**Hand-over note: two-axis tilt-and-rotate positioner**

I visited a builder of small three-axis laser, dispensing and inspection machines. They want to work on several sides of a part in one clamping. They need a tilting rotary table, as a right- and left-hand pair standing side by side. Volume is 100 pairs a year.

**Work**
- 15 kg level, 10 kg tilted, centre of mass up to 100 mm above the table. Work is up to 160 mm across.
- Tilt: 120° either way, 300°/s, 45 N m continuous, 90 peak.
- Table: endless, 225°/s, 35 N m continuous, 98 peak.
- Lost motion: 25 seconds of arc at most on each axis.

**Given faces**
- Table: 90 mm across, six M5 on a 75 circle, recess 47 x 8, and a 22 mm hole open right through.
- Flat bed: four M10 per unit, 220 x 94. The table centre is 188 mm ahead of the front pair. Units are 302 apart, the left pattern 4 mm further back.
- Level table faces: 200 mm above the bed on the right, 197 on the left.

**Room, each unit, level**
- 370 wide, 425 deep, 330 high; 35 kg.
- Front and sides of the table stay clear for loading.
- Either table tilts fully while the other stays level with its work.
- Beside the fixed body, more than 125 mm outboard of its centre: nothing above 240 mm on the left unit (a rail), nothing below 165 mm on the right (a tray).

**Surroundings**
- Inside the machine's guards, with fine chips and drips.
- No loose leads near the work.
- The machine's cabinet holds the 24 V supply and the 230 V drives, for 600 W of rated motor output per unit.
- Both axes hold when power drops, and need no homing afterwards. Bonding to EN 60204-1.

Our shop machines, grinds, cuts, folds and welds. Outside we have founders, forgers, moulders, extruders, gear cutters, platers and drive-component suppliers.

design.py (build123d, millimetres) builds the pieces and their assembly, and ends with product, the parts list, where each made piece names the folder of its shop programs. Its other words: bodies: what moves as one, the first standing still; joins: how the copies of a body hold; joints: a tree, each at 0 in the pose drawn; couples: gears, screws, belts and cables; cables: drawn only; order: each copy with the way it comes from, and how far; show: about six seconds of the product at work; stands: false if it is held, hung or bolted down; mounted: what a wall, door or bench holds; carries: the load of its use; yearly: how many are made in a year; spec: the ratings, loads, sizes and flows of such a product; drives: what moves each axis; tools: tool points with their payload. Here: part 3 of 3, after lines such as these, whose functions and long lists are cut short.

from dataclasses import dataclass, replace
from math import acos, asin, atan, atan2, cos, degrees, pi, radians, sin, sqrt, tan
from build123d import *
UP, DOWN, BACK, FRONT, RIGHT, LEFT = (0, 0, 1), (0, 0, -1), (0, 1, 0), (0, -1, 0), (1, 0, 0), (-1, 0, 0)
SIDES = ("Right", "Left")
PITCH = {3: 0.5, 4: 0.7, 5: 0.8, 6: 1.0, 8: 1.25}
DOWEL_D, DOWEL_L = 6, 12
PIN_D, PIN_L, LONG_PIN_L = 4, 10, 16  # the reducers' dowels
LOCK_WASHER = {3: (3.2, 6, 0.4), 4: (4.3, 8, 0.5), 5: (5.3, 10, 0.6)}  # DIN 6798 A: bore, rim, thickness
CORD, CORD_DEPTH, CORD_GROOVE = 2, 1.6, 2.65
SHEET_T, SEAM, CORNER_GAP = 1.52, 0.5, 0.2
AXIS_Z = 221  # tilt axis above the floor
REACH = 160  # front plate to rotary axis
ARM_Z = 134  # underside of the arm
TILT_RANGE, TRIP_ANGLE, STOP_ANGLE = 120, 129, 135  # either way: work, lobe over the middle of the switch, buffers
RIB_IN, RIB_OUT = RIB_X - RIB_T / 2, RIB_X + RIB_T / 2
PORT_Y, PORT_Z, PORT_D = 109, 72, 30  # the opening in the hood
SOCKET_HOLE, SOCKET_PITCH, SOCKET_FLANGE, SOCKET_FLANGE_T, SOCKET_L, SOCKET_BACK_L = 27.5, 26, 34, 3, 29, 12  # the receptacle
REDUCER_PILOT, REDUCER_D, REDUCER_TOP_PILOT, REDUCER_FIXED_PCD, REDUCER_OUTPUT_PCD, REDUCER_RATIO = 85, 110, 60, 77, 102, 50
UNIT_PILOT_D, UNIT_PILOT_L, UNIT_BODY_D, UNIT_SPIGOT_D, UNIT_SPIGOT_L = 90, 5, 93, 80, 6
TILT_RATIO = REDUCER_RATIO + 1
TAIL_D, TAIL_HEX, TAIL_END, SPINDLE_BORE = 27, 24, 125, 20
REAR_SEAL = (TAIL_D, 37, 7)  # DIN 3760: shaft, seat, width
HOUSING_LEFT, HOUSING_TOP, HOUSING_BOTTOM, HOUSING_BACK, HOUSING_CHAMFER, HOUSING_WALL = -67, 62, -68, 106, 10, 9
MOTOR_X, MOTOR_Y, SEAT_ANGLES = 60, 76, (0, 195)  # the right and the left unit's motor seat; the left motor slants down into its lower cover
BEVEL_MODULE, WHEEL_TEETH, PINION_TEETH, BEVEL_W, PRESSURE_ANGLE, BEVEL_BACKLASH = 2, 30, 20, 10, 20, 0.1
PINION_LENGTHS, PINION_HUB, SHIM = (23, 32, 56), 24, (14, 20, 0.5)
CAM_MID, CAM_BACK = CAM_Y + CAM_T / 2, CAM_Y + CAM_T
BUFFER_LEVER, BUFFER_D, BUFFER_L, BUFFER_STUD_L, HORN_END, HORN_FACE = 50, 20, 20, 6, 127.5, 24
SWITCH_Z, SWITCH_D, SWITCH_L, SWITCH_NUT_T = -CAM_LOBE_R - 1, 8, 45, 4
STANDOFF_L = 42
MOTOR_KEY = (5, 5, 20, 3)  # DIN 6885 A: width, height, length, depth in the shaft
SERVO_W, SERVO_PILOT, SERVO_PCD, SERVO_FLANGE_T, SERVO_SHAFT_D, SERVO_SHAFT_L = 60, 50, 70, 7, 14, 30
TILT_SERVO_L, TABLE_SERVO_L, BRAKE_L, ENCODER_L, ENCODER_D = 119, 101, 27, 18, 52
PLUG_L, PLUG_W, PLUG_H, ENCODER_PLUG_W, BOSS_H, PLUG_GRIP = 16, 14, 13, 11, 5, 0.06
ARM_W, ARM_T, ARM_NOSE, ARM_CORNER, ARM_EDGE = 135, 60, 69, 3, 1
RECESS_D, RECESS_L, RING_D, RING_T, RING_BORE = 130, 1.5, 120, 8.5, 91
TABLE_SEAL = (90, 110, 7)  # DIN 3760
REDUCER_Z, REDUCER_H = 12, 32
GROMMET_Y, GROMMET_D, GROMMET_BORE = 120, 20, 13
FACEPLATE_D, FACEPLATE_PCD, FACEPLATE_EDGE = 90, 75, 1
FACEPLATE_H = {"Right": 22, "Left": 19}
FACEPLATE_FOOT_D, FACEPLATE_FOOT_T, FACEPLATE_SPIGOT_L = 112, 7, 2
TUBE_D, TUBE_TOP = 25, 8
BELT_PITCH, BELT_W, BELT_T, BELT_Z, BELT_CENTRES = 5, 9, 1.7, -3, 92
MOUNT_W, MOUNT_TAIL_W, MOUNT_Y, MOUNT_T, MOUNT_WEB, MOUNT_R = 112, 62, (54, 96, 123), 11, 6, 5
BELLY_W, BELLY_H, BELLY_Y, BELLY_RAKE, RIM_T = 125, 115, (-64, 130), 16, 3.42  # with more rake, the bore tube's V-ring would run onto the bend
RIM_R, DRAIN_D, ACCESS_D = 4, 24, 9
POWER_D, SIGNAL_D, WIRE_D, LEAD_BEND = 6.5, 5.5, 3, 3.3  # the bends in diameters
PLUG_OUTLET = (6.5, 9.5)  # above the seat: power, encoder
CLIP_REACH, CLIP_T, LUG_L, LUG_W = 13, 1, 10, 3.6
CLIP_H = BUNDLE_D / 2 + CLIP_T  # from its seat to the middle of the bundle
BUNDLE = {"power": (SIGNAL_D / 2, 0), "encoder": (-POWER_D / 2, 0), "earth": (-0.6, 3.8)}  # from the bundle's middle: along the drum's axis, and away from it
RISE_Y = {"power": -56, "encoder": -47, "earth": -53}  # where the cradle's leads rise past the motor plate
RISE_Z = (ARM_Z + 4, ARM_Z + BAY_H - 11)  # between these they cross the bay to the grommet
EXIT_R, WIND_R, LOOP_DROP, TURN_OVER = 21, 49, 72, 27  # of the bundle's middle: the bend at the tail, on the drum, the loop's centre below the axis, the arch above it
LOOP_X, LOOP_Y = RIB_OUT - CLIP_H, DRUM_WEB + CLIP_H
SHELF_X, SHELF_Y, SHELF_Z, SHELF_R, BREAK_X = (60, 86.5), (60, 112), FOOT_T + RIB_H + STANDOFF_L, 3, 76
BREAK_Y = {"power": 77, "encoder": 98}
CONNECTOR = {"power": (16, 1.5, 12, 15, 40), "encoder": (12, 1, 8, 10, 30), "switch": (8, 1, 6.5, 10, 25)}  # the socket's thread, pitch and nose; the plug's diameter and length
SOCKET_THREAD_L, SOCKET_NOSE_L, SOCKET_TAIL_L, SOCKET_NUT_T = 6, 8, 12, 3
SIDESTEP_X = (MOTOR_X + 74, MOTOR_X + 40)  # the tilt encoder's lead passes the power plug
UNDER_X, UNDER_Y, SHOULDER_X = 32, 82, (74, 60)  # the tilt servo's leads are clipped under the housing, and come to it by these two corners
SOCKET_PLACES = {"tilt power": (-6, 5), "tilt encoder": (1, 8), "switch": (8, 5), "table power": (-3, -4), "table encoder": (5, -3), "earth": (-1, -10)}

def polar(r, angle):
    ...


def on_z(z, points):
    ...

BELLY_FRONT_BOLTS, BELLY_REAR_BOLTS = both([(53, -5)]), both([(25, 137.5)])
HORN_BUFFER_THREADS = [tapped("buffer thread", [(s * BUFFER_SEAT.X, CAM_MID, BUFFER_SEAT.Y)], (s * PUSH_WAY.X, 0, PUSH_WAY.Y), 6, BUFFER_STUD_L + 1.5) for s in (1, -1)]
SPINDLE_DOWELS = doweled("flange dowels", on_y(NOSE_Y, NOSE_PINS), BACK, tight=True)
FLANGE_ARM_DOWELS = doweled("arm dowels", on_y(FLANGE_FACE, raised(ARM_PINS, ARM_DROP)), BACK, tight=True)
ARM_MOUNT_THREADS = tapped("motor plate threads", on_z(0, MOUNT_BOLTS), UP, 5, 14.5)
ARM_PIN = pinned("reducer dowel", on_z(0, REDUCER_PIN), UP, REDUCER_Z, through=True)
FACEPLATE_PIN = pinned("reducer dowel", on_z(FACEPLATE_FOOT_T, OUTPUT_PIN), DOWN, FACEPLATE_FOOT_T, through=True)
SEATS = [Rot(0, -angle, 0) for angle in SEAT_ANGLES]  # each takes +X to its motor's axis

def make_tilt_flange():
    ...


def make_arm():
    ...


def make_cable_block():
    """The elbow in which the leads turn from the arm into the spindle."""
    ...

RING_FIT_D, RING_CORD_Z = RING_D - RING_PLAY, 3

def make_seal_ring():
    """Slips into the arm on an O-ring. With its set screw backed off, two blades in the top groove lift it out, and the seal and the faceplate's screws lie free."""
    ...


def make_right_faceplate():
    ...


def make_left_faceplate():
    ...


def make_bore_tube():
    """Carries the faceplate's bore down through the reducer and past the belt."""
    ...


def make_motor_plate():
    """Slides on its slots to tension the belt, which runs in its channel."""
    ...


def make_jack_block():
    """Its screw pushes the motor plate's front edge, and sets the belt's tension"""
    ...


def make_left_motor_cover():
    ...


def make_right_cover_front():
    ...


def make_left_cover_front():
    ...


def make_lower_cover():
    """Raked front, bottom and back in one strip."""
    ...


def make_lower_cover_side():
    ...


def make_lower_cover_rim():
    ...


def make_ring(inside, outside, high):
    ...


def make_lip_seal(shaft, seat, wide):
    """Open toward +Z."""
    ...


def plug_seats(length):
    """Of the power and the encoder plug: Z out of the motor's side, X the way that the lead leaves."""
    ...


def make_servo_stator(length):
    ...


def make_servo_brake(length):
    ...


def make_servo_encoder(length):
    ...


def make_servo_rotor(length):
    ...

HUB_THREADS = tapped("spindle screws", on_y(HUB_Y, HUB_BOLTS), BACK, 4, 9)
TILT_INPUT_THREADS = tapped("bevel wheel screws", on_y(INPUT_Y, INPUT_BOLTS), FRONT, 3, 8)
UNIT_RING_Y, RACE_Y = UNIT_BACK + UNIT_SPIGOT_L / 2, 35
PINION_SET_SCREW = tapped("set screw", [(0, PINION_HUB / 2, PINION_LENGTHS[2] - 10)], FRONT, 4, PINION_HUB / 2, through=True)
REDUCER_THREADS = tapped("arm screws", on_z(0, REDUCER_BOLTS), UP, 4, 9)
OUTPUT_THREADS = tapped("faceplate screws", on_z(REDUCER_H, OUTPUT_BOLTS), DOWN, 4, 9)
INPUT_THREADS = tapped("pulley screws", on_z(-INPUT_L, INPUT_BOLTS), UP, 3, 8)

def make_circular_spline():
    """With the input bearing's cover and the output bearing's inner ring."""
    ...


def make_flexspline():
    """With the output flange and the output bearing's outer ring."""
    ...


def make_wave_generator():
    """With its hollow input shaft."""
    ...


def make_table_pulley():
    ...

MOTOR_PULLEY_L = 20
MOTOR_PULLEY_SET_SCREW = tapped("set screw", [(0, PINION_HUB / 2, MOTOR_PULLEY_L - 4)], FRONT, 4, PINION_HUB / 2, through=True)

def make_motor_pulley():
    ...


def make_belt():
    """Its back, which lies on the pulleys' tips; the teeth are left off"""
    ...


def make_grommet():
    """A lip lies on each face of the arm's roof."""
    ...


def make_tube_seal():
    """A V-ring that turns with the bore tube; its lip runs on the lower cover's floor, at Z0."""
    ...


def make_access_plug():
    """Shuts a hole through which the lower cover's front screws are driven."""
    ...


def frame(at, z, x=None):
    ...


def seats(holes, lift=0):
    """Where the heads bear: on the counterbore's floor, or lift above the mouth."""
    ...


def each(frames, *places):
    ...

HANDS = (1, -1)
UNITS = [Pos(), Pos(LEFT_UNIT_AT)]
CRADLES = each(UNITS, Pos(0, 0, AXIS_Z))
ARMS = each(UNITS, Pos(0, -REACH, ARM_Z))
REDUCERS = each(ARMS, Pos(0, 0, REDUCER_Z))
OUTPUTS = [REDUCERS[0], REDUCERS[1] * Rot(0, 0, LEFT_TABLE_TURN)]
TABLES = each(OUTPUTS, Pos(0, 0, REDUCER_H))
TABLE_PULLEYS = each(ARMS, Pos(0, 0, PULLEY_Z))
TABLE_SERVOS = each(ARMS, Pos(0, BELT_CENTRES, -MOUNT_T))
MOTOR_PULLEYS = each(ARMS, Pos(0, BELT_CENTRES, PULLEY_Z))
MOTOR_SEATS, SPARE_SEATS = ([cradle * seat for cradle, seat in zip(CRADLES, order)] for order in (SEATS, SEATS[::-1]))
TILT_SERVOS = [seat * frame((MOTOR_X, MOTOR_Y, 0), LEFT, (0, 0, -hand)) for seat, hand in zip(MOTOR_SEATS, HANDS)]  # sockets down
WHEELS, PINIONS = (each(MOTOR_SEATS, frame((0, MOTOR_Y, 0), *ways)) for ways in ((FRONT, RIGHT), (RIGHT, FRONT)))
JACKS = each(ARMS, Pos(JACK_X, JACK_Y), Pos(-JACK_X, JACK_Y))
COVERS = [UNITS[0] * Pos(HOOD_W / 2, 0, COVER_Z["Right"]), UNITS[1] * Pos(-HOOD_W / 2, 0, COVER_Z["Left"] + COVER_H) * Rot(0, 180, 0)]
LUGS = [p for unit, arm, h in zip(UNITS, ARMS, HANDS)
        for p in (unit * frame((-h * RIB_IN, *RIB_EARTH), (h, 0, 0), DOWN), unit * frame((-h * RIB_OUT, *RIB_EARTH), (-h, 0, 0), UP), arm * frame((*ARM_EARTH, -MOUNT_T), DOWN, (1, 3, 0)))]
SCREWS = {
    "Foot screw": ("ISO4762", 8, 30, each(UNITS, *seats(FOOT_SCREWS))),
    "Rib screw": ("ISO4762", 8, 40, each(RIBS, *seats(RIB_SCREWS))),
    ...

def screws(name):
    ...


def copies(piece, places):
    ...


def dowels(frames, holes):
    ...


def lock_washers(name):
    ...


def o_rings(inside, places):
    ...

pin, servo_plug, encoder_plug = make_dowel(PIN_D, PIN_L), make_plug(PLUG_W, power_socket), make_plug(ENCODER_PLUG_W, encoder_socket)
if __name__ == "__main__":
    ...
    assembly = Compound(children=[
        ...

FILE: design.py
        COVERS[1] * make_left_motor_cover(),  # Left motor cover-1
        COVERS[0] * make_right_cover_front(),  # Right cover front-1
        COVERS[1] * make_left_cover_front(),  # Left cover front-1
        *lock_washers("Cover"),  # Cover washer
        *screws("Cover screw"),  # Cover screw

        *copies(make_tilt_flange(), CRADLES),  # Tilt flange
        *dowels(CRADLES, SPINDLE_DOWELS),  # Spindle dowel
        *screws("Flange screw"),  # Flange screw
        *copies(make_arm(), ARMS),  # Arm
        *dowels(CRADLES, FLANGE_ARM_DOWELS),  # Arm dowel
        *screws("Arm screw"),  # Arm screw
        *copies(make_grommet(), each(ARMS, Pos(0, GROMMET_Y, ARM_T))),  # Grommet
        *copies(make_cable_block(), CRADLES),  # Cable block
        *screws("Block screw"),  # Block screw
        *copies(make_circular_spline(), REDUCERS),  # Circular spline
        *copies(make_flexspline(), OUTPUTS),  # Flexspline
        *copies(make_wave_generator(), REDUCERS),  # Wave generator
        *copies(pin, each(ARMS, *seats(ARM_PIN, -REDUCER_Z - PIN_L / 2))),  # Reducer dowel
        *screws("Reducer screw"),  # Reducer screw
        TABLES[0] * make_right_faceplate(),  # Right faceplate-1
        TABLES[1] * make_left_faceplate(),  # Left faceplate-1
        *copies(pin, each(TABLES, *seats(FACEPLATE_PIN, -FACEPLATE_FOOT_T - PIN_L / 2))),  # Faceplate dowel
        *screws("Faceplate screw"),  # Faceplate screw
        *copies(make_bore_tube(), each(TABLES, Pos(0, 0, TUBE_TOP))),  # Bore tube
        *copies(make_tube_seal(), each(ARMS, Pos(0, 0, SHEET_T - BELLY_H))),  # Tube seal
        *copies(make_seal_ring(), each(ARMS, Pos(0, 0, ARM_T - RING_T))),  # Seal ring
        *o_rings(RING_D - 2 * CORD, each(ARMS, Pos(0, 0, ARM_T - RING_T + RING_CORD_Z))),  # Seal ring O-ring
        *screws("Ring screw"),  # Ring screw
        *copies(make_lip_seal(*TABLE_SEAL), each(ARMS, frame((0, 0, ARM_T - RING_T + TABLE_SEAL[2]), DOWN))),  # Table seal
        *copies(make_table_pulley(), TABLE_PULLEYS),  # Table pulley
        *screws("Pulley screw"),  # Pulley screw
        *copies(make_belt(), each(ARMS, Pos(0, 0, BELT_Z))),  # Belt
        *copies(make_motor_pulley(), MOTOR_PULLEYS),  # Motor pulley
        *screws("Pulley set screw"),  # Pulley set screw
        *copies(make_motor_plate(), ARMS),  # Motor plate
        *copies(make_ring(5.3, 10, 1), each(ARMS, *seats(ARM_MOUNT_THREADS, MOUNT_T))),  # Washer
        *screws("Motor plate screw"),  # Motor plate screw
        *copies(make_jack_block(), JACKS),  # Jack block
        *screws("Jack block screw"),  # Jack block screw
        *screws("Jack screw"),  # Jack screw
        *copies(make_servo_stator(TABLE_SERVO_L), TABLE_SERVOS),  # Table servo stator
        *copies(make_servo_brake(TABLE_SERVO_L), TABLE_SERVOS),  # Table servo brake
        *copies(make_servo_encoder(TABLE_SERVO_L), TABLE_SERVOS),  # Table servo encoder
        *copies(make_servo_rotor(TABLE_SERVO_L), TABLE_SERVOS),  # Table servo rotor
        *copies(servo_plug, each(TABLE_SERVOS, plug_seats(TABLE_SERVO_L)[0])),  # Table servo plug
        *copies(encoder_plug, each(TABLE_SERVOS, plug_seats(TABLE_SERVO_L)[1])),  # Table encoder plug
        *screws("Table servo screw"),  # Table servo screw
        *copies(make_lower_cover_rim(), ARMS),  # Lower cover rim
        *copies(make_lower_cover(), ARMS),  # Lower cover
        *copies(make_lower_cover_side(), each(ARMS, Pos(BELLY_W / 2 - SHEET_T, 0, 0), Pos(-BELLY_W / 2, 0, 0))),  # Lower cover side
        *lock_washers("Lower cover"),  # Lower cover washer
        *screws("Lower cover screw"),  # Lower cover screw
        *copies(make_access_plug(), each(ARMS, *[frame(p, DOWN) for p in on_z(-BELLY_H, BELLY_FRONT_BOLTS)])),  # Access plug
    ])


# ================================================================ product
# copies in each unit, where that is more than one
COUNT = ({name: len(places) // 2 for name, (*_, places) in SCREWS.items()} | dict.fromkeys(("Clinch nut", "Washer", "Hood washer", "Cover washer", "Lower cover washer", "Standoff"), 4)
         | dict.fromkeys(("Earth lug", "Lock washer"), 3)
         | dict.fromkeys(("Rib", "Foot dowel", "Spindle dowel", "Arm dowel", "Grease plug", "Seat O-ring", "Stop buffer", "Cable clip", "Jack block", "Motor key", "Lower cover side", "Access plug"), 2))
HANDED = ("front plate", "hood", "motor cover", "cover front", "faceplate")


def of(k, *names):
    """The copies of these pieces in unit k."""
    return [copy for name in names for copy in ([f"{SIDES[k]} {name}-1"] if name in HANDED else [f"{name}-{k * COUNT.get(name, 1) + n + 1}" for n in range(COUNT.get(name, 1))])]


def one(k, name):
    return of(k, name)[0]


def point(place, at=(0, 0, 0)):
    return [round(v, 3) for v in (place * Pos(at)).position]


def way_of(place, way):
    return [round(v, 4) for v in (place * Pos(way)).position - place.position]


def made(material, finish, *names):
    return {name: {"folder": name.lower().replace(" ", "_"), "material": material, "finish": finish} for name in names}


def bought(what, name, finish, grams=None, **more):
    return {name: {"bought": what, "finish": finish, **({"grams": grams} if grams else {}), **more}}


def thread(male, d, start, end, pitch=None):
    return {"male": male, "d": d, "pitch": pitch or PITCH[d], "from": list(start), "to": list(end)}


def threads(holes):
    return [thread(False, holes.size, p, Vector(p) + Vector(holes.way) * holes.size_depth) for p in holes.at]


def servo(axis, watts, stator_grams, rotor_grams):
    what = f"AC servo motor, 60 frame, 230 V {watts} W 3000 rpm (6000 at most), with shaft seal, 24 V spring brake and battery-less 23-bit multi-turn absolute encoder"
    return (bought(what, f"{axis} servo stator", "#303236 paint", stator_grams) | bought(what, f"{axis} servo rotor", "steel", rotor_grams)
            | bought(what, f"{axis} servo brake", "#55585c paint", 380) | bought(what, f"{axis} servo encoder", "#8c1d18 plastic", 70)
            | bought("keyed oblong servo power plug with latch, IP67, 6 poles, 15 A 250 V", f"{axis} servo plug", "black plastic", 8, material="PA6")
            | bought("keyed round encoder plug with latch, moulded, IP67, 4 poles and shield, 1 A 30 V", f"{axis} encoder plug", "grey plastic", 6, material="PA6"))


def connector(name, what, socket_grams, nut_grams, plug_grams):
    d, pitch, *_ = CONNECTOR[name]
    return (bought(f"rear-mounted panel socket, {what}", f"{name.capitalize()} socket", "zinc steel", socket_grams, threads=[thread(True, d, (0, 0, 0), (0, 0, SOCKET_THREAD_L), pitch)])
            | bought(f"knurled panel nut M{d}x{pitch}", f"{name.capitalize()} socket nut", "brass", nut_grams, threads=[thread(False, d, (0, 0, 0), (0, 0, SOCKET_NUT_T), pitch)])
            | bought(f"straight moulded cable plug, {what}", f"Cradle {name} plug", "black plastic", plug_grams, material="PA6"))


def lip_seal(name, size, grams):
    return bought("radial shaft seal DIN 3760 A {} x {} x {}".format(*size), name, "black rubber", grams, material="rubber NBR")


ALUMINIUM, STEEL, SHEET_STEEL, BLACK, PALE = "aluminium 6061-T6", "mild steel S235", "steel DC01", "black anodised", "#e1e4e2 paint"
POWER, SIGNAL, EARTH = "#e06a14 plastic", "#2f7d4a plastic", "#a9c21e plastic"
REDUCER = f"hollow-shaft strain wave reducer, size 25, {REDUCER_RATIO}:1, with crossed roller output bearing and seals"
TILT_REDUCER = (f"hollow-shaft strain wave reducer, size 25 high torque, {REDUCER_RATIO}:1, flange-mounted, no backlash, 51 N m rated, 127 peak, 242 in a stop, "
                "with crossed roller output bearing and seals, greased for life")
BEVEL = f"Zerol bevel gear, module {BEVEL_MODULE}, case-hardened and ground"
PIECES = {
    **made(STEEL, "chrome", "Foot", "Tilt flange"),
    **made(ALUMINIUM, "chrome", "Right front plate", "Left front plate"),
    **made(ALUMINIUM, "aluminium", "Rib", "Gear housing", "Seat cover"),
    **made(ALUMINIUM, BLACK, "Arm", "Cable block", "Seal ring"),
    **made("alloy steel 42CrMo4", "steel", "Tilt spindle"),
    **made("alloy steel 42CrMo4", "chrome", "Right faceplate", "Left faceplate"),
    **made("steel C45", "blackened steel", "Limit cam"),
    **made(STEEL, "blackened steel", "Reducer plate", "Motor plate", "Jack block"),
    **made(STEEL, "zinc steel", "Loop post"),
    **made(SHEET_STEEL, "zinc steel", "Socket plate"),
    **made(STEEL, PALE, "Lower cover rim"),
    **made("acetal (POM)", "white plastic", "Cable drum"),
    **made("stainless steel 304", "stainless steel", "Bore tube"),
    **made(SHEET_STEEL, PALE, "Right hood", "Left hood", "Hood back", "Right motor cover", "Left motor cover", "Right cover front", "Left cover front",
           "Lower cover", "Lower cover side"),
    **{name: {"bought": f"{standard} M{m}x{length}", "finish": "stainless steel" if standard == "ISO7380" else "blackened steel"} for name, (standard, m, length, _) in SCREWS.items()},
    **{name: {"bought": f"ISO2338 {DOWEL_D}x{DOWEL_L}"} for name in ("Foot dowel", "Spindle dowel", "Arm dowel")},
    **{name: {"bought": f"ISO2338 {PIN_D}x{PIN_L}"} for name in ("Hub dowel", "Reducer dowel", "Faceplate dowel")},
    "Gearbox dowel": {"bought": f"ISO2338 {PIN_D}x{LONG_PIN_L}"},
    "Washer": {"bought": "ISO7089 M5"},
    "Clinch nut": {"bought": "CLINCH M3"},
    **{f"{name} O-ring": {"bought": f"ORING {d - 2 * CORD}x{CORD}"} for name, d in (("Housing", UNIT_SPIGOT_D), ("Spindle", REDUCER_TOP_PILOT), ("Seat", SERVO_PILOT), ("Seal ring", RING_D))},
    **servo("Tilt", 400, 800, 260),
    **servo("Table", 200, 520, 180),
    **bought(TILT_REDUCER, "Tilt circular spline", "steel", 700, threads=threads(HUB_THREADS)),
    **bought(TILT_REDUCER, "Tilt flexspline", "steel", 800),
    **bought(TILT_REDUCER, "Tilt wave generator", "steel", 300, threads=threads(TILT_INPUT_THREADS)),
    **bought(f"{BEVEL}, {WHEEL_TEETH} teeth, bored and drilled to order", "Bevel wheel", "steel", 108),
    **bought(f"{BEVEL}, {PINION_TEETH} teeth, bore 14 with keyway", "Motor pinion", "steel", 112, threads=[thread(False, 4, PINION_SET_SCREW.at[0], (0, SERVO_SHAFT_D / 2, PINION_SET_SCREW.at[0][2]))]),
    **bought("parallel key DIN 6885 A {} x {} x {}".format(*MOTOR_KEY), "Motor key", "steel", 3.7),
    **bought("shim ring DIN 988 {} x {} x {}".format(*SHIM), "Pinion shim", "steel", 0.6),

    **bought(REDUCER, "Circular spline", "steel", 750, threads=threads(REDUCER_THREADS)),
    **bought(REDUCER, "Flexspline", "steel", 850, threads=threads(OUTPUT_THREADS)),
    **bought(REDUCER, "Wave generator", "steel", 300, threads=threads(INPUT_THREADS)),
    **lip_seal("Rear seal", REAR_SEAL, 5), **lip_seal("Table seal", TABLE_SEAL, 28),
    **bought("V-ring, type A, for a 24 to 27 mm shaft", "Tube seal", "black rubber", 2, material="rubber NBR"),
    **bought(f"rubber blanking plug for a {ACCESS_D} mm hole in 1.5 mm sheet", "Access plug", "black rubber", 0.3, material="rubber NBR"),
    **bought("timing pulley HTD 32-5M-09, hobbed and hard anodised, bored and drilled to order", "Table pulley", "aluminium", 33),
    **bought("timing belt HTD 315-5M-9", "Belt", "black rubber", 10, material="rubber CR"),
    **bought("flanged timing pulley HTD 20-5M-09, bore 14 with keyway", "Motor pulley", "aluminium", 22, threads=[thread(False, 4, MOTOR_PULLEY_SET_SCREW.at[0], (0, SERVO_SHAFT_D / 2, MOTOR_PULLEY_L - 4))]),
    **bought("screw plug DIN 906 M10x1, hex socket", "Grease plug", "brass", 4, threads=[thread(True, 10, (0, 0, 0), (0, 0, -8), 1)]),
    **bought(f"hex standoff M5 x {STANDOFF_L}, male and female", "Standoff", "zinc steel", 17, threads=[thread(True, 5, (0, 0, 0), (0, 0, -8)), thread(False, 5, (0, 0, STANDOFF_L), (0, 0, STANDOFF_L - 12))]),
    **bought("polyurethane stop buffer 20 x 20 with M6 stud, 90 Shore A", "Stop buffer", "black rubber", 10, material="TPU", threads=[thread(True, 6, (0, 0, 0), (0, 0, -BUFFER_STUD_L))]),
    **bought("inductive proximity switch M8x1 with M8 connector, 2 mm range, 24 V 0.3 W, normally closed", "Limit switch", "stainless steel", 14, threads=[thread(True, SWITCH_D, (0, 0, 0), (0, 0, SWITCH_L), 1)]),
    "Switch nut": {"bought": "ISO4035 M8x1"},
    **bought("straight moulded cable plug, M8 push-pull, keyed, 3 poles, 3 A 60 V", "Switch plug", "black plastic", 4, material="PA6"),
    **connector("power", "M12 push-pull, M-coded, 5 poles and earth, 8 A 630 V", 18, 3, 14),
    **connector("encoder", "M8 push-pull, D-coded, shielded, 4 poles, 3 A 60 V", 9, 2, 6),
    **bought("keyed push-pull hybrid flange receptacle, rear-mounted, 8 poles 15 A 600 V with earth, 20 signal poles", "Receptacle", "black plastic", 60),
    **bought("split cable grommet 20 x 13", "Grommet", "black rubber", 2, material="rubber NBR"),
    **bought("cable P-clip 12 mm", "Cable clip", "black plastic", 2, material="PA6"),
    **bought("cable P-clip 12 mm", "Drum clip", "black plastic", 2, material="PA6"),
    **{name: {"bought": f"serrated lock washer DIN 6798 A {LOCK_WASHER[m][0]}", "finish": "zinc steel", "material": STEEL}
       for name, m in (("Lock washer", 3), ("Hood washer", 5), ("Cover washer", 3), ("Lower cover washer", 4))},
    **bought("crimp ring terminal M3, 1.5 mm2", "Earth lug", "copper", 1, material="copper"),
}


def bodies(k):
    side = SIDES[k].lower()
    return {
        f"{side} cradle": of(k, "Tilt flange", "Tilt spindle", "Tilt circular spline", "Spindle O-ring", "Hub dowel", "Spindle screw", "Limit cam", "Cam screw", "Cable drum", "Drum clip", "Drum screw",
                             "Spindle dowel", "Flange screw", "Arm", "Arm dowel", "Arm screw", "Grommet", "Cable block", "Block screw", "Circular spline", "Reducer dowel", "Reducer screw", "Seal ring",
                             "Seal ring O-ring", "Ring screw", "Table seal", "Belt", "Motor plate", "Washer", "Motor plate screw", "Jack block", "Jack block screw", "Jack screw", "Table servo stator",
                             "Table servo brake", "Table servo encoder", "Table servo plug", "Table encoder plug", "Table servo screw", "Lower cover rim", "Lower cover", "Lower cover side",
                             "Lower cover washer", "Lower cover screw", "Access plug") + of(k, "Earth lug", "Lock washer", "Earth screw")[2::3],
        f"{side} tilt wave generator": of(k, "Tilt wave generator", "Bevel wheel", "Wheel screw"),
        f"{side} tilt rotor": of(k, "Tilt servo rotor", "Motor pinion", "Pinion shim", "Pinion set screw") + of(k, "Motor key")[:1],
        f"{side} table": of(k, "faceplate", "Flexspline", "Faceplate dowel", "Faceplate screw", "Bore tube", "Tube seal"),
        f"{side} wave generator": of(k, "Wave generator", "Table pulley", "Pulley screw"),
        f"{side} table rotor": of(k, "Table servo rotor", "Motor pulley", "Pulley set screw") + of(k, "Motor key")[1:],
    }


def joints(k):
    side = SIDES[k].lower()

    def hinge(name, on, moves, place, axis, **more):
        return {"name": f"{side} {name}", "type": "hinge", "on": on, "moves": f"{side} {moves}", "at": point(place), "axis": list(axis), **more}

    # Either cradle has its whole range while the other hangs level; the host keeps them from swinging toward each other at once.
    return [
        hinge("tilt", "frame", "cradle", CRADLES[k] * Pos(0, RACE_Y, 0), BACK, range=[-TILT_RANGE, TILT_RANGE]),
        hinge("tilt wave generator", "frame", "tilt wave generator", CRADLES[k] * Pos(0, RACE_Y, 0), BACK),
        hinge("tilt rotor", "frame", "tilt rotor", TILT_SERVOS[k], way_of(MOTOR_SEATS[k], RIGHT)),
        hinge("rotary", f"{side} cradle", "table", TABLES[k], UP),
        hinge("wave generator", f"{side} cradle", "wave generator", REDUCERS[k], UP),
        hinge("table rotor", f"{side} cradle", "table rotor", TABLE_SERVOS[k], UP),
    ]


def couples(k):
    side = SIDES[k].lower()
    return [
        {"follows": f"{side} tilt wave generator", "drive": f"{side} tilt", "ratio": TILT_RATIO, "between": of(k, "Tilt wave generator", "Tilt circular spline"), "unit": True},
        {"follows": f"{side} tilt rotor", "drive": f"{side} tilt wave generator", "ratio": WHEEL_TEETH / PINION_TEETH, "between": of(k, "Motor pinion", "Bevel wheel")},
        {"follows": f"{side} wave generator", "drive": f"{side} rotary", "ratio": -REDUCER_RATIO, "between": of(k, "Wave generator", "Flexspline"), "unit": True},
        {"follows": f"{side} table rotor", "drive": f"{side} wave generator", "between": of(k, "Motor pulley", "Table pulley"), "belt": one(k, "Belt")},
    ]


def drives(k):
    side = SIDES[k].lower()
    return [
        {"joint": f"{side} tilt", "by": of(k, "Tilt servo stator", "Tilt servo rotor"), "rated": 45, "peak": 90, "speed": 300, "brake": True},  # 1.27 N m x 76.5 x 0.6 gives 58; the reducer bears 51 and 127
        {"joint": f"{side} rotary", "by": of(k, "Table servo stator", "Table servo rotor"), "rated": 35, "peak": 98, "speed": 225, "brake": True},  # 0.64 N m x 80 x 0.7; the reducer's peak
    ]


def joins(k):
    def join(how, names, to):
        return [[copy, one(k, to), how] for copy in of(k, *names)]

    # seals, access plugs and clinch nuts are drawn at their seats' size, without the interference that they are sold with
    pressed = [("Foot dowel", "Foot"), ("Gearbox dowel", "Reducer plate"), ("Hub dowel", "Tilt spindle"), ("Spindle dowel", "Tilt spindle"), ("Arm dowel", "Tilt flange"),
               ("Reducer dowel", "Circular spline"), ("Faceplate dowel", "Flexspline"), ("Rear seal", "Gear housing"), ("Table seal", "Seal ring"), ("Bore tube", "faceplate"), ("Clinch nut", "hood"),
               ("Tube seal", "Bore tube"), ("Access plug", "Lower cover")]
    # the plugs latch on their sockets; the latch is left off
    plugs = [("Tilt servo plug", "Tilt servo stator"), ("Tilt encoder plug", "Tilt servo encoder"), ("Table servo plug", "Table servo stator"), ("Table encoder plug", "Table servo encoder"),
             ("Cradle power plug", "Power socket"), ("Cradle encoder plug", "Encoder socket"), ("Switch plug", "Limit switch")]
    # the covers are TIG welded at their corners, and dressed
    welded = join("weld", ["Lower cover side", "Lower cover rim"], "Lower cover") + join("weld", ["Lower cover side"], "Lower cover rim") + join("weld", ["cover front"], "motor cover")
    return [j for name, to in pressed + plugs for j in join("press", [name], to)] + welded + [["Hood back-1", "Left hood-1", "weld"]] * k


def order(k):
    side, hand = SIDES[k].lower(), HANDS[k]
    out, across = (hand, 0, 0), (-hand, 0, 0)

    def put(what, way=None, travel=0, **more):
        return {"put": of(k, what) if isinstance(what, str) else what, **({"from": list(way), "travel": travel} if way else {}), **more}

    def group(name, *steps):
        return {"group": f"{side} {name}", "steps": list(steps)}

    def fit(name, way, travel):
        return put([f"@{side} {name}"], way, travel)

    def motor(name):
        return put(of(k, f"{name} stator", f"{name} rotor", f"{name} brake", f"{name} encoder"))

    def earth(n, way):
        return [put([copy], way, 20) for copy in of(k, "Earth lug", "Lock washer", "Earth screw")[n::3]]

    def clip(n, way):
        return [put([copy], way, 20) for copy in of(k, "Cable clip", "Clip screw")[n::2]]

    sides, standoffs, plugs, buffers, keys = (of(k, name) for name in ("Lower cover side", "Standoff", "Grease plug", "Stop buffer", "Motor key"))
    to_motor, from_motor, to_cover = way_of(MOTOR_SEATS[k], RIGHT), way_of(MOTOR_SEATS[k], LEFT), way_of(SPARE_SEATS[k], RIGHT)
    return [
        group("receptacle rib", put([of(k, "Rib")[k]]), put("Receptacle", across, 35), put("Receptacle screw", across, 20)),
        group("socket plate", put("Socket plate"), put(of(k, "Power socket", "Encoder socket"), DOWN, 20), put(of(k, "Power socket nut", "Encoder socket nut"), UP, 20)),
        group("socket rib", put([of(k, "Rib")[1 - k]]), *earth(0, out)),
        group("stand", put("Foot"), put("Foot dowel", UP, 20), put("front plate", UP, 20), fit("receptacle rib", BACK, 130), fit("socket rib", BACK, 130), put("Rib screw", BACK, 50), put("Foot screw", DOWN, 45),
              put(standoffs[2:], UP, 15), fit("socket plate", UP, 20), put("Socket plate screw", UP, 20)),
        fit("stand", UP, 20),
        group("spindle", put("Tilt spindle"), put("Spindle dowel", FRONT, 20), put("Hub dowel", BACK, 15), put("Spindle O-ring", BACK, 110)),
        group("tilt motor", motor("Tilt servo"), put("Pinion shim", from_motor, 30), put(keys[:1], FRONT, 10), put("Motor pinion", from_motor, 35), put("Pinion set screw", way_of(PINIONS[k], BACK), 15)),
        group("gearbox", put("Reducer plate"), put("Gearbox dowel", BACK, 20), put(of(k, "Tilt flexspline", "Tilt circular spline", "Tilt wave generator"), BACK, 30), put("Tilt reducer screw", BACK, 25),
              put("Housing O-ring", BACK, 15), put("Bevel wheel", BACK, 15), put("Wheel screw", BACK, 20), fit("spindle", FRONT, 115), put("Spindle screw", FRONT, 30),
              put("Gear housing", BACK, 100), put("Housing screw", BACK, 90), put("Rear seal", BACK, 30),
              *[put([ring], way_of(seat, RIGHT), 10) for ring, seat in zip(of(k, "Seat O-ring"), SEATS)], fit("tilt motor", to_motor, 45), put("Tilt servo screw", to_motor, 120),
              put("Seat cover", to_cover, 10), put("Seat cover screw", to_cover, 20), put(plugs[1:], DOWN, 15), put(plugs[:1], UP, 15),
              *[put([buffer], [-round(v, 4) for v in holes.way], 10) for buffer, holes in zip(buffers, HORN_BUFFER_THREADS)], put("Limit cam", BACK, 20), put("Cam screw", RIGHT, 25),
              put("Limit switch", DOWN, 40), put("Switch nut", DOWN, 25), put("Cable drum", BACK, 10), put(of(k, "Drum screw")[1:], BACK, 25), put(standoffs[:2], BACK, 20)),
        fit("gearbox", BACK, 160), put("Gearbox screw", FRONT, 40),
        put(of(k, "Tilt servo plug", "Tilt encoder plug"), way_of(TILT_SERVOS[k], RIGHT), 15), put("Switch plug", DOWN, 15), *clip(0, DOWN),
        group("lower cover", put("Lower cover"), put(sides[:1], RIGHT, 10), put(sides[1:], LEFT, 10), put("Lower cover rim", UP, 10)),
        group("faceplate", put("faceplate"), put("Bore tube", DOWN, 20)),
        group("seal ring", put("Seal ring"), put("Table seal", DOWN, 20), put("Seal ring O-ring", UP, 10)),
        group("table motor", motor("Table servo"), put("Motor plate", UP, 35), put("Table servo screw", DOWN, 100), put(keys[1:], RIGHT, 10), put("Motor pulley", UP, 35), put("Pulley set screw", BACK, 15),
              put("Belt", in_place="threaded"), put(of(k, "Table servo plug", "Table encoder plug"), RIGHT, 15), *earth(2, DOWN)),
        group("flange", put("Tilt flange"), put("Arm dowel", FRONT, 20)),
        group("reducer", put(of(k, "Circular spline", "Flexspline", "Wave generator")), put("Reducer dowel", DOWN, 15), put("Faceplate dowel", UP, 15)),
        # the motor goes up slid in, with the belt slack on its pulley, and is then jacked out to its place
        group("cradle", put("Arm"), fit("reducer", UP, 65), put("Reducer screw", DOWN, 25), put("Table pulley", DOWN, 20), put("Pulley screw", DOWN, 25),
              put("Jack block", DOWN, 15), put("Jack block screw", DOWN, 30), fit("table motor", DOWN, 35), put("Washer", DOWN, 10), put("Motor plate screw", DOWN, 35), put("Jack screw", FRONT, 25),
              fit("faceplate", UP, 180), put("Faceplate screw", UP, 30), fit("seal ring", UP, 25), put("Ring screw", LEFT, 15), put("Grommet", UP, 15), fit("flange", BACK, 15), put("Arm screw", BACK, 30),
              put("Tube seal", DOWN, 15), fit("lower cover", DOWN, 120), put("Lower cover washer", DOWN, 125), put("Lower cover screw", DOWN, 125), put("Access plug", DOWN, 15)),
        # the cradle's leads are finished parts: their slim plugs go through the spindle one after the other, and the split grommet is really closed round them then
        fit("cradle", FRONT, 20), put("Flange screw", FRONT, 30), put("Cable block", UP, 50), put("Block screw", FRONT, 50), put("Drum clip", BACK, 20), put(of(k, "Drum screw")[:1], BACK, 25),
        group("loop post", put("Loop post"), *clip(1, out)),
        fit("loop post", across, 25), put("Post screw", across, 20), put(of(k, "Cradle power plug", "Cradle encoder plug"), UP, 15), *earth(1, across),
        group("hood", put("hood"), *[put(["Hood back-1"], BACK, 15)] * k, put("Clinch nut", across, 10)),
        fit("hood", BACK, 135), put("Hood washer", BACK, 10), put("Hood screw", BACK, 20),
        group("motor cover", put("motor cover"), put("cover front", FRONT, 90)),
        fit("motor cover", out, 130), put("Cover washer", out, 10), put("Cover screw", out, 15),
    ]


def rounded(d, corners):
    """A lead's points and ways from corner to corner."""
    corners = [Vector(p) for p in corners]
    ways = [(b - a).normalized() for a, b in zip(corners, corners[1:])]
    through = [(corners[0], ways[0])]
    for corner, before, after in zip(corners[1:], ways, ways[1:]):
        reach = LEAD_BEND * d * tan(radians(before.get_angle(after)) / 2)
        through += [(corner - before * reach, before), (corner + after * reach, after)]
    return through + [(corners[-1], ways[-1])]


def cables(k):
    hand, local, grommet_y = HANDS[k], UNITS[k].inverse(), GROMMET_Y - REACH
    sizes = {"power": (POWER_D, POWER), "encoder": (SIGNAL_D, SIGNAL), "earth": (WIRE_D, EARTH), "switch": (WIRE_D, "black rubber")}

    def lead(kind, fixed, swinging=()):
        through = [[body, point(UNITS[k], at), [round(v, 3) for v in way]] for body, points in ((f"{SIDES[k].lower()} cradle", swinging), ("frame", fixed)) for at, way in points]
        return {"d": sizes[kind][0], "finish": sizes[kind][1], "through": through}

    def outlet(place, along, high, beyond):
        """Where a lead leaves its plug or lug, and its first corner."""
        return [point(local * place, (along + on, 0, high)) for on in (0, beyond)]

    def plug(servos, length, n, beyond):
        return outlet(servos[k] * plug_seats(length)[n], PLUG_L / 2, PLUG_OUTLET[n], beyond)

    def arc(y, centre, r, angles):
        """Clockwise in the right unit, seen from the front."""
        return [((hand * (centre[0] + u), y, AXIS_Z + centre[1] + v), (hand * v / r, 0, -u / r)) for u, v in (polar(r, a) for a in angles)]

    def from_cradle(kind, start, end):
        """Up the arm, along the spindle, out to the drum and round it; then from the loop through the post's clip, and over to its plug or lug."""
        d, (along, out) = sizes[kind][0], BUNDLE[kind]
        y, curl = LOOP_Y + along, (WIND_R**2 - EXIT_R**2) / 2 / WIND_R
        wrap, lay = 180 - degrees(atan2(curl, EXIT_R)), 1.4 if out else 0.7
        swinging = [*rounded(d, [*start, (*start[-1][:2], RISE_Z[0]), (-out, grommet_y - along, RISE_Z[1]), (-out, grommet_y - along, AXIS_Z + along), (-out, 0, AXIS_Z + along)]),
                    ((lay * (hand * along - out), TAIL_END / 2, AXIS_Z + lay * (along - out)), BACK), ((hand * along, LOOP_Y - EXIT_R, AXIS_Z - out), BACK),
                    *arc(y, (-EXIT_R, curl), curl + out, (270, 225, 180)), *arc(y, (0, 0), WIND_R + out, (wrap, 90, 45, 0))]
        x, top = -hand * (LOOP_X + out), AXIS_Z + TURN_OVER + along + 3 * out
        loop = arc(y, ((WIND_R - LOOP_X) / 2, -LOOP_DROP), (WIND_R + LOOP_X) / 2 + out, [-135])
        return lead(kind, loop + rounded(d, [(x, y, AXIS_Z - LOOP_DROP), (x, y, top), (*end[:2], top), end]), swinging)

    def to_receptacle(kind, name, corners, run):
        """The stand's loom: its last corner lies so far behind the receptacle."""
        y, z = PORT_Y + SOCKET_PLACES[name][0], PORT_Z + SOCKET_PLACES[name][1]
        return lead(kind, rounded(sizes[kind][0], [*corners, *[(hand * (RIB_IN - SOCKET_BACK_L - behind), y, z) for behind in (run, 0)]]))

    def from_tilt_servo(kind, start, run):
        y, z = UNDER_Y - BUNDLE[kind][0], AXIS_Z + HOUSING_BOTTOM - CLIP_H
        shoulder = [[(SHOULDER_X[0], y, start[-1][2])], []][k]
        return to_receptacle(kind, f"tilt {kind}", [*start, *shoulder, (hand * SHOULDER_X[1], y, z), (hand * (RIB_IN - SOCKET_BACK_L - run), y, z)], run)

    def from_socket(kind):
        x, y, z = -hand * BREAK_X, BREAK_Y[kind], SHELF_Z - SOCKET_TAIL_L
        low = z - LEAD_BEND * POWER_D - 1
        return to_receptacle(kind, f"table {kind}", [(x, y, z), (x, y, low), (-hand * (RIB_IN - 16), y, low)], 52)

    def plugged(kind):
        return -hand * BREAK_X, BREAK_Y[kind], SHELF_Z + SOCKET_THREAD_L + CONNECTOR[kind][4]

    power, encoder = plug(TABLE_SERVOS, TABLE_SERVO_L, 0, 6), plug(TABLE_SERVOS, TABLE_SERVO_L, 1, 7)
    stand_earth, loop_earth, arm_earth = (outlet(lug, LUG_L, LUG_W / 2, beyond) for lug, beyond in zip(LUGS[3 * k:], (11, 0, 4.5)))
    beside_plug = [point(local * MOTOR_SEATS[k], (x, MOTOR_Y + PLUG_W, -hand * (ENCODER_D / 2 - 2 + PLUG_OUTLET[1]))) for x in SIDESTEP_X]
    switch_end = AXIS_Z + SWITCH_Z - SWITCH_L - CONNECTOR["switch"][4]
    return [
        from_cradle("power", [*power, (power[0][0], RISE_Y["power"], ARM_Z - 18)], plugged("power")),
        from_cradle("encoder", [*encoder, (power[0][0] - 1, RISE_Y["encoder"], power[0][2] - 13)], plugged("encoder")),
        from_cradle("earth", [*arm_earth, (arm_earth[1][0], RISE_Y["earth"], arm_earth[1][2])], loop_earth[0]),
        from_socket("power"),
        from_socket("encoder"),
        from_tilt_servo("power", plug(TILT_SERVOS, TILT_SERVO_L, 0, 8), 42),
        from_tilt_servo("encoder", plug(TILT_SERVOS, TILT_SERVO_L, 1, 6) + beside_plug, 38),
        to_receptacle("switch", "switch", [(0, CAM_MID, switch_end)], RIB_IN - SOCKET_BACK_L),
        to_receptacle("earth", "earth", [*stand_earth, (-hand * (RIB_IN - 20), *stand_earth[1][1:])], 40),
    ]


def pose(right_tilt, left_tilt, turn_by, seconds):
    return {"move": {"right tilt": right_tilt, "left tilt": left_tilt, "right rotary": turn_by, "left rotary": -turn_by}, "seconds": seconds}


product = {
    "name": "Two-axis tilt-and-rotate positioner, right- and left-hand unit",
    "yearly": 100,
    "pieces": PIECES,
    "bodies": {"frame": of(0, "Foot") + of(1, "Foot"), **bodies(0), **bodies(1)},
    "joins": joins(0) + joins(1),
    "joints": joints(0) + joints(1),
    "couples": couples(0) + couples(1),
    "drives": drives(0) + drives(1),
    "tools": [{"on": one(k, "faceplate"), "at": point(TABLES[k], (0, 0, FACEPLATE_H[side])), "payload_kg": 15} for k, side in enumerate(SIDES)],
    # Supply, for each unit. Drives, rails and stop circuit stand in the host machine's cabinet, and come in by the receptacle (15 A power poles).
    #   230 V 3-phase from the tilt drive: 2.8 A rated, limited to 4.3 A. 230 V 3-phase from the rotary drive: 1.5 A rated, limited to 4.1 A.
    #   Each drive is fused, and trips on overload.
    #   24 V DC from the cabinet's supply, 1 A: two brakes of 0.3 A, and the limit switch. 5 V DC from each drive, 0.2 A: its encoder.
    #   Tilt servo and its brake: tilt drive and its brake relay, by the tilt power lead (orange, 4 x 0.5 mm2 with earth + 2 x 0.25 mm2, shielded).
    #   Table servo and its brake: rotary drive and its brake relay, by the table power lead (the same), which is plugged at the socket plate.
    #   Encoders: the feedback inputs of their drives, by the two green leads (2 shielded pairs: 5 V, data); the table's is plugged at the socket plate.
    #   They count turns without a cell, so unplugging loses no zero. After work on a motor, gear or belt, each axis is set on its zero pin.
    #   The cradle's three leads are chain grade and never twist: they are clipped to drum and post, and in between bend to 49 mm or more, 7.5 diameters.
    #   Limit switch: the tilt drive's overtravel input, which cuts the torque and drops the brake, by the black lead (3 x 0.25 mm2).
    #   It opens some 5 degrees past either end, as does a broken wire. It senses the cam across 1 mm of air.
    #   A coast into a buffer at 300 degrees/s brings 13 J, and ends after 7 mm at 3.7 kN: 190 N m, of the 242 that the reducer bears.
    #   Earth: 1.5 mm2 from the receptacle's earth pole to a screw of its own on a rib, and from there to one on the motor plate; the covers by their serrated washers.
    #   The host's stop button opens the torque-off inputs of both drives and the 24 V of both brakes. There is no fan.
    "cables": cables(0) + cables(1),
    "order": order(0) + order(1),
    "show": [pose(-45, 45, 90, 1), pose(-90, 90, 270, 1.3), pose(-120, 0, 360, 1), pose(45, 45, 180, 1.6), pose(0, 0, 0, 1.3)],
    "stands": False,  # bolted down, inside the guards of the host machine
    "mounted": of(0, "Foot") + of(1, "Foot"),
    "carries": [{"on": of(k, "faceplate"), "newtons": 150} for k in (0, 1)],
    "spec": {
        "grams": 62000,
        "volts": 230,
        "watts": 1200,
        "mates": [[one(k, "faceplate"), f"PCD {FACEPLATE_PCD}"] for k in (0, 1)],
    },
}
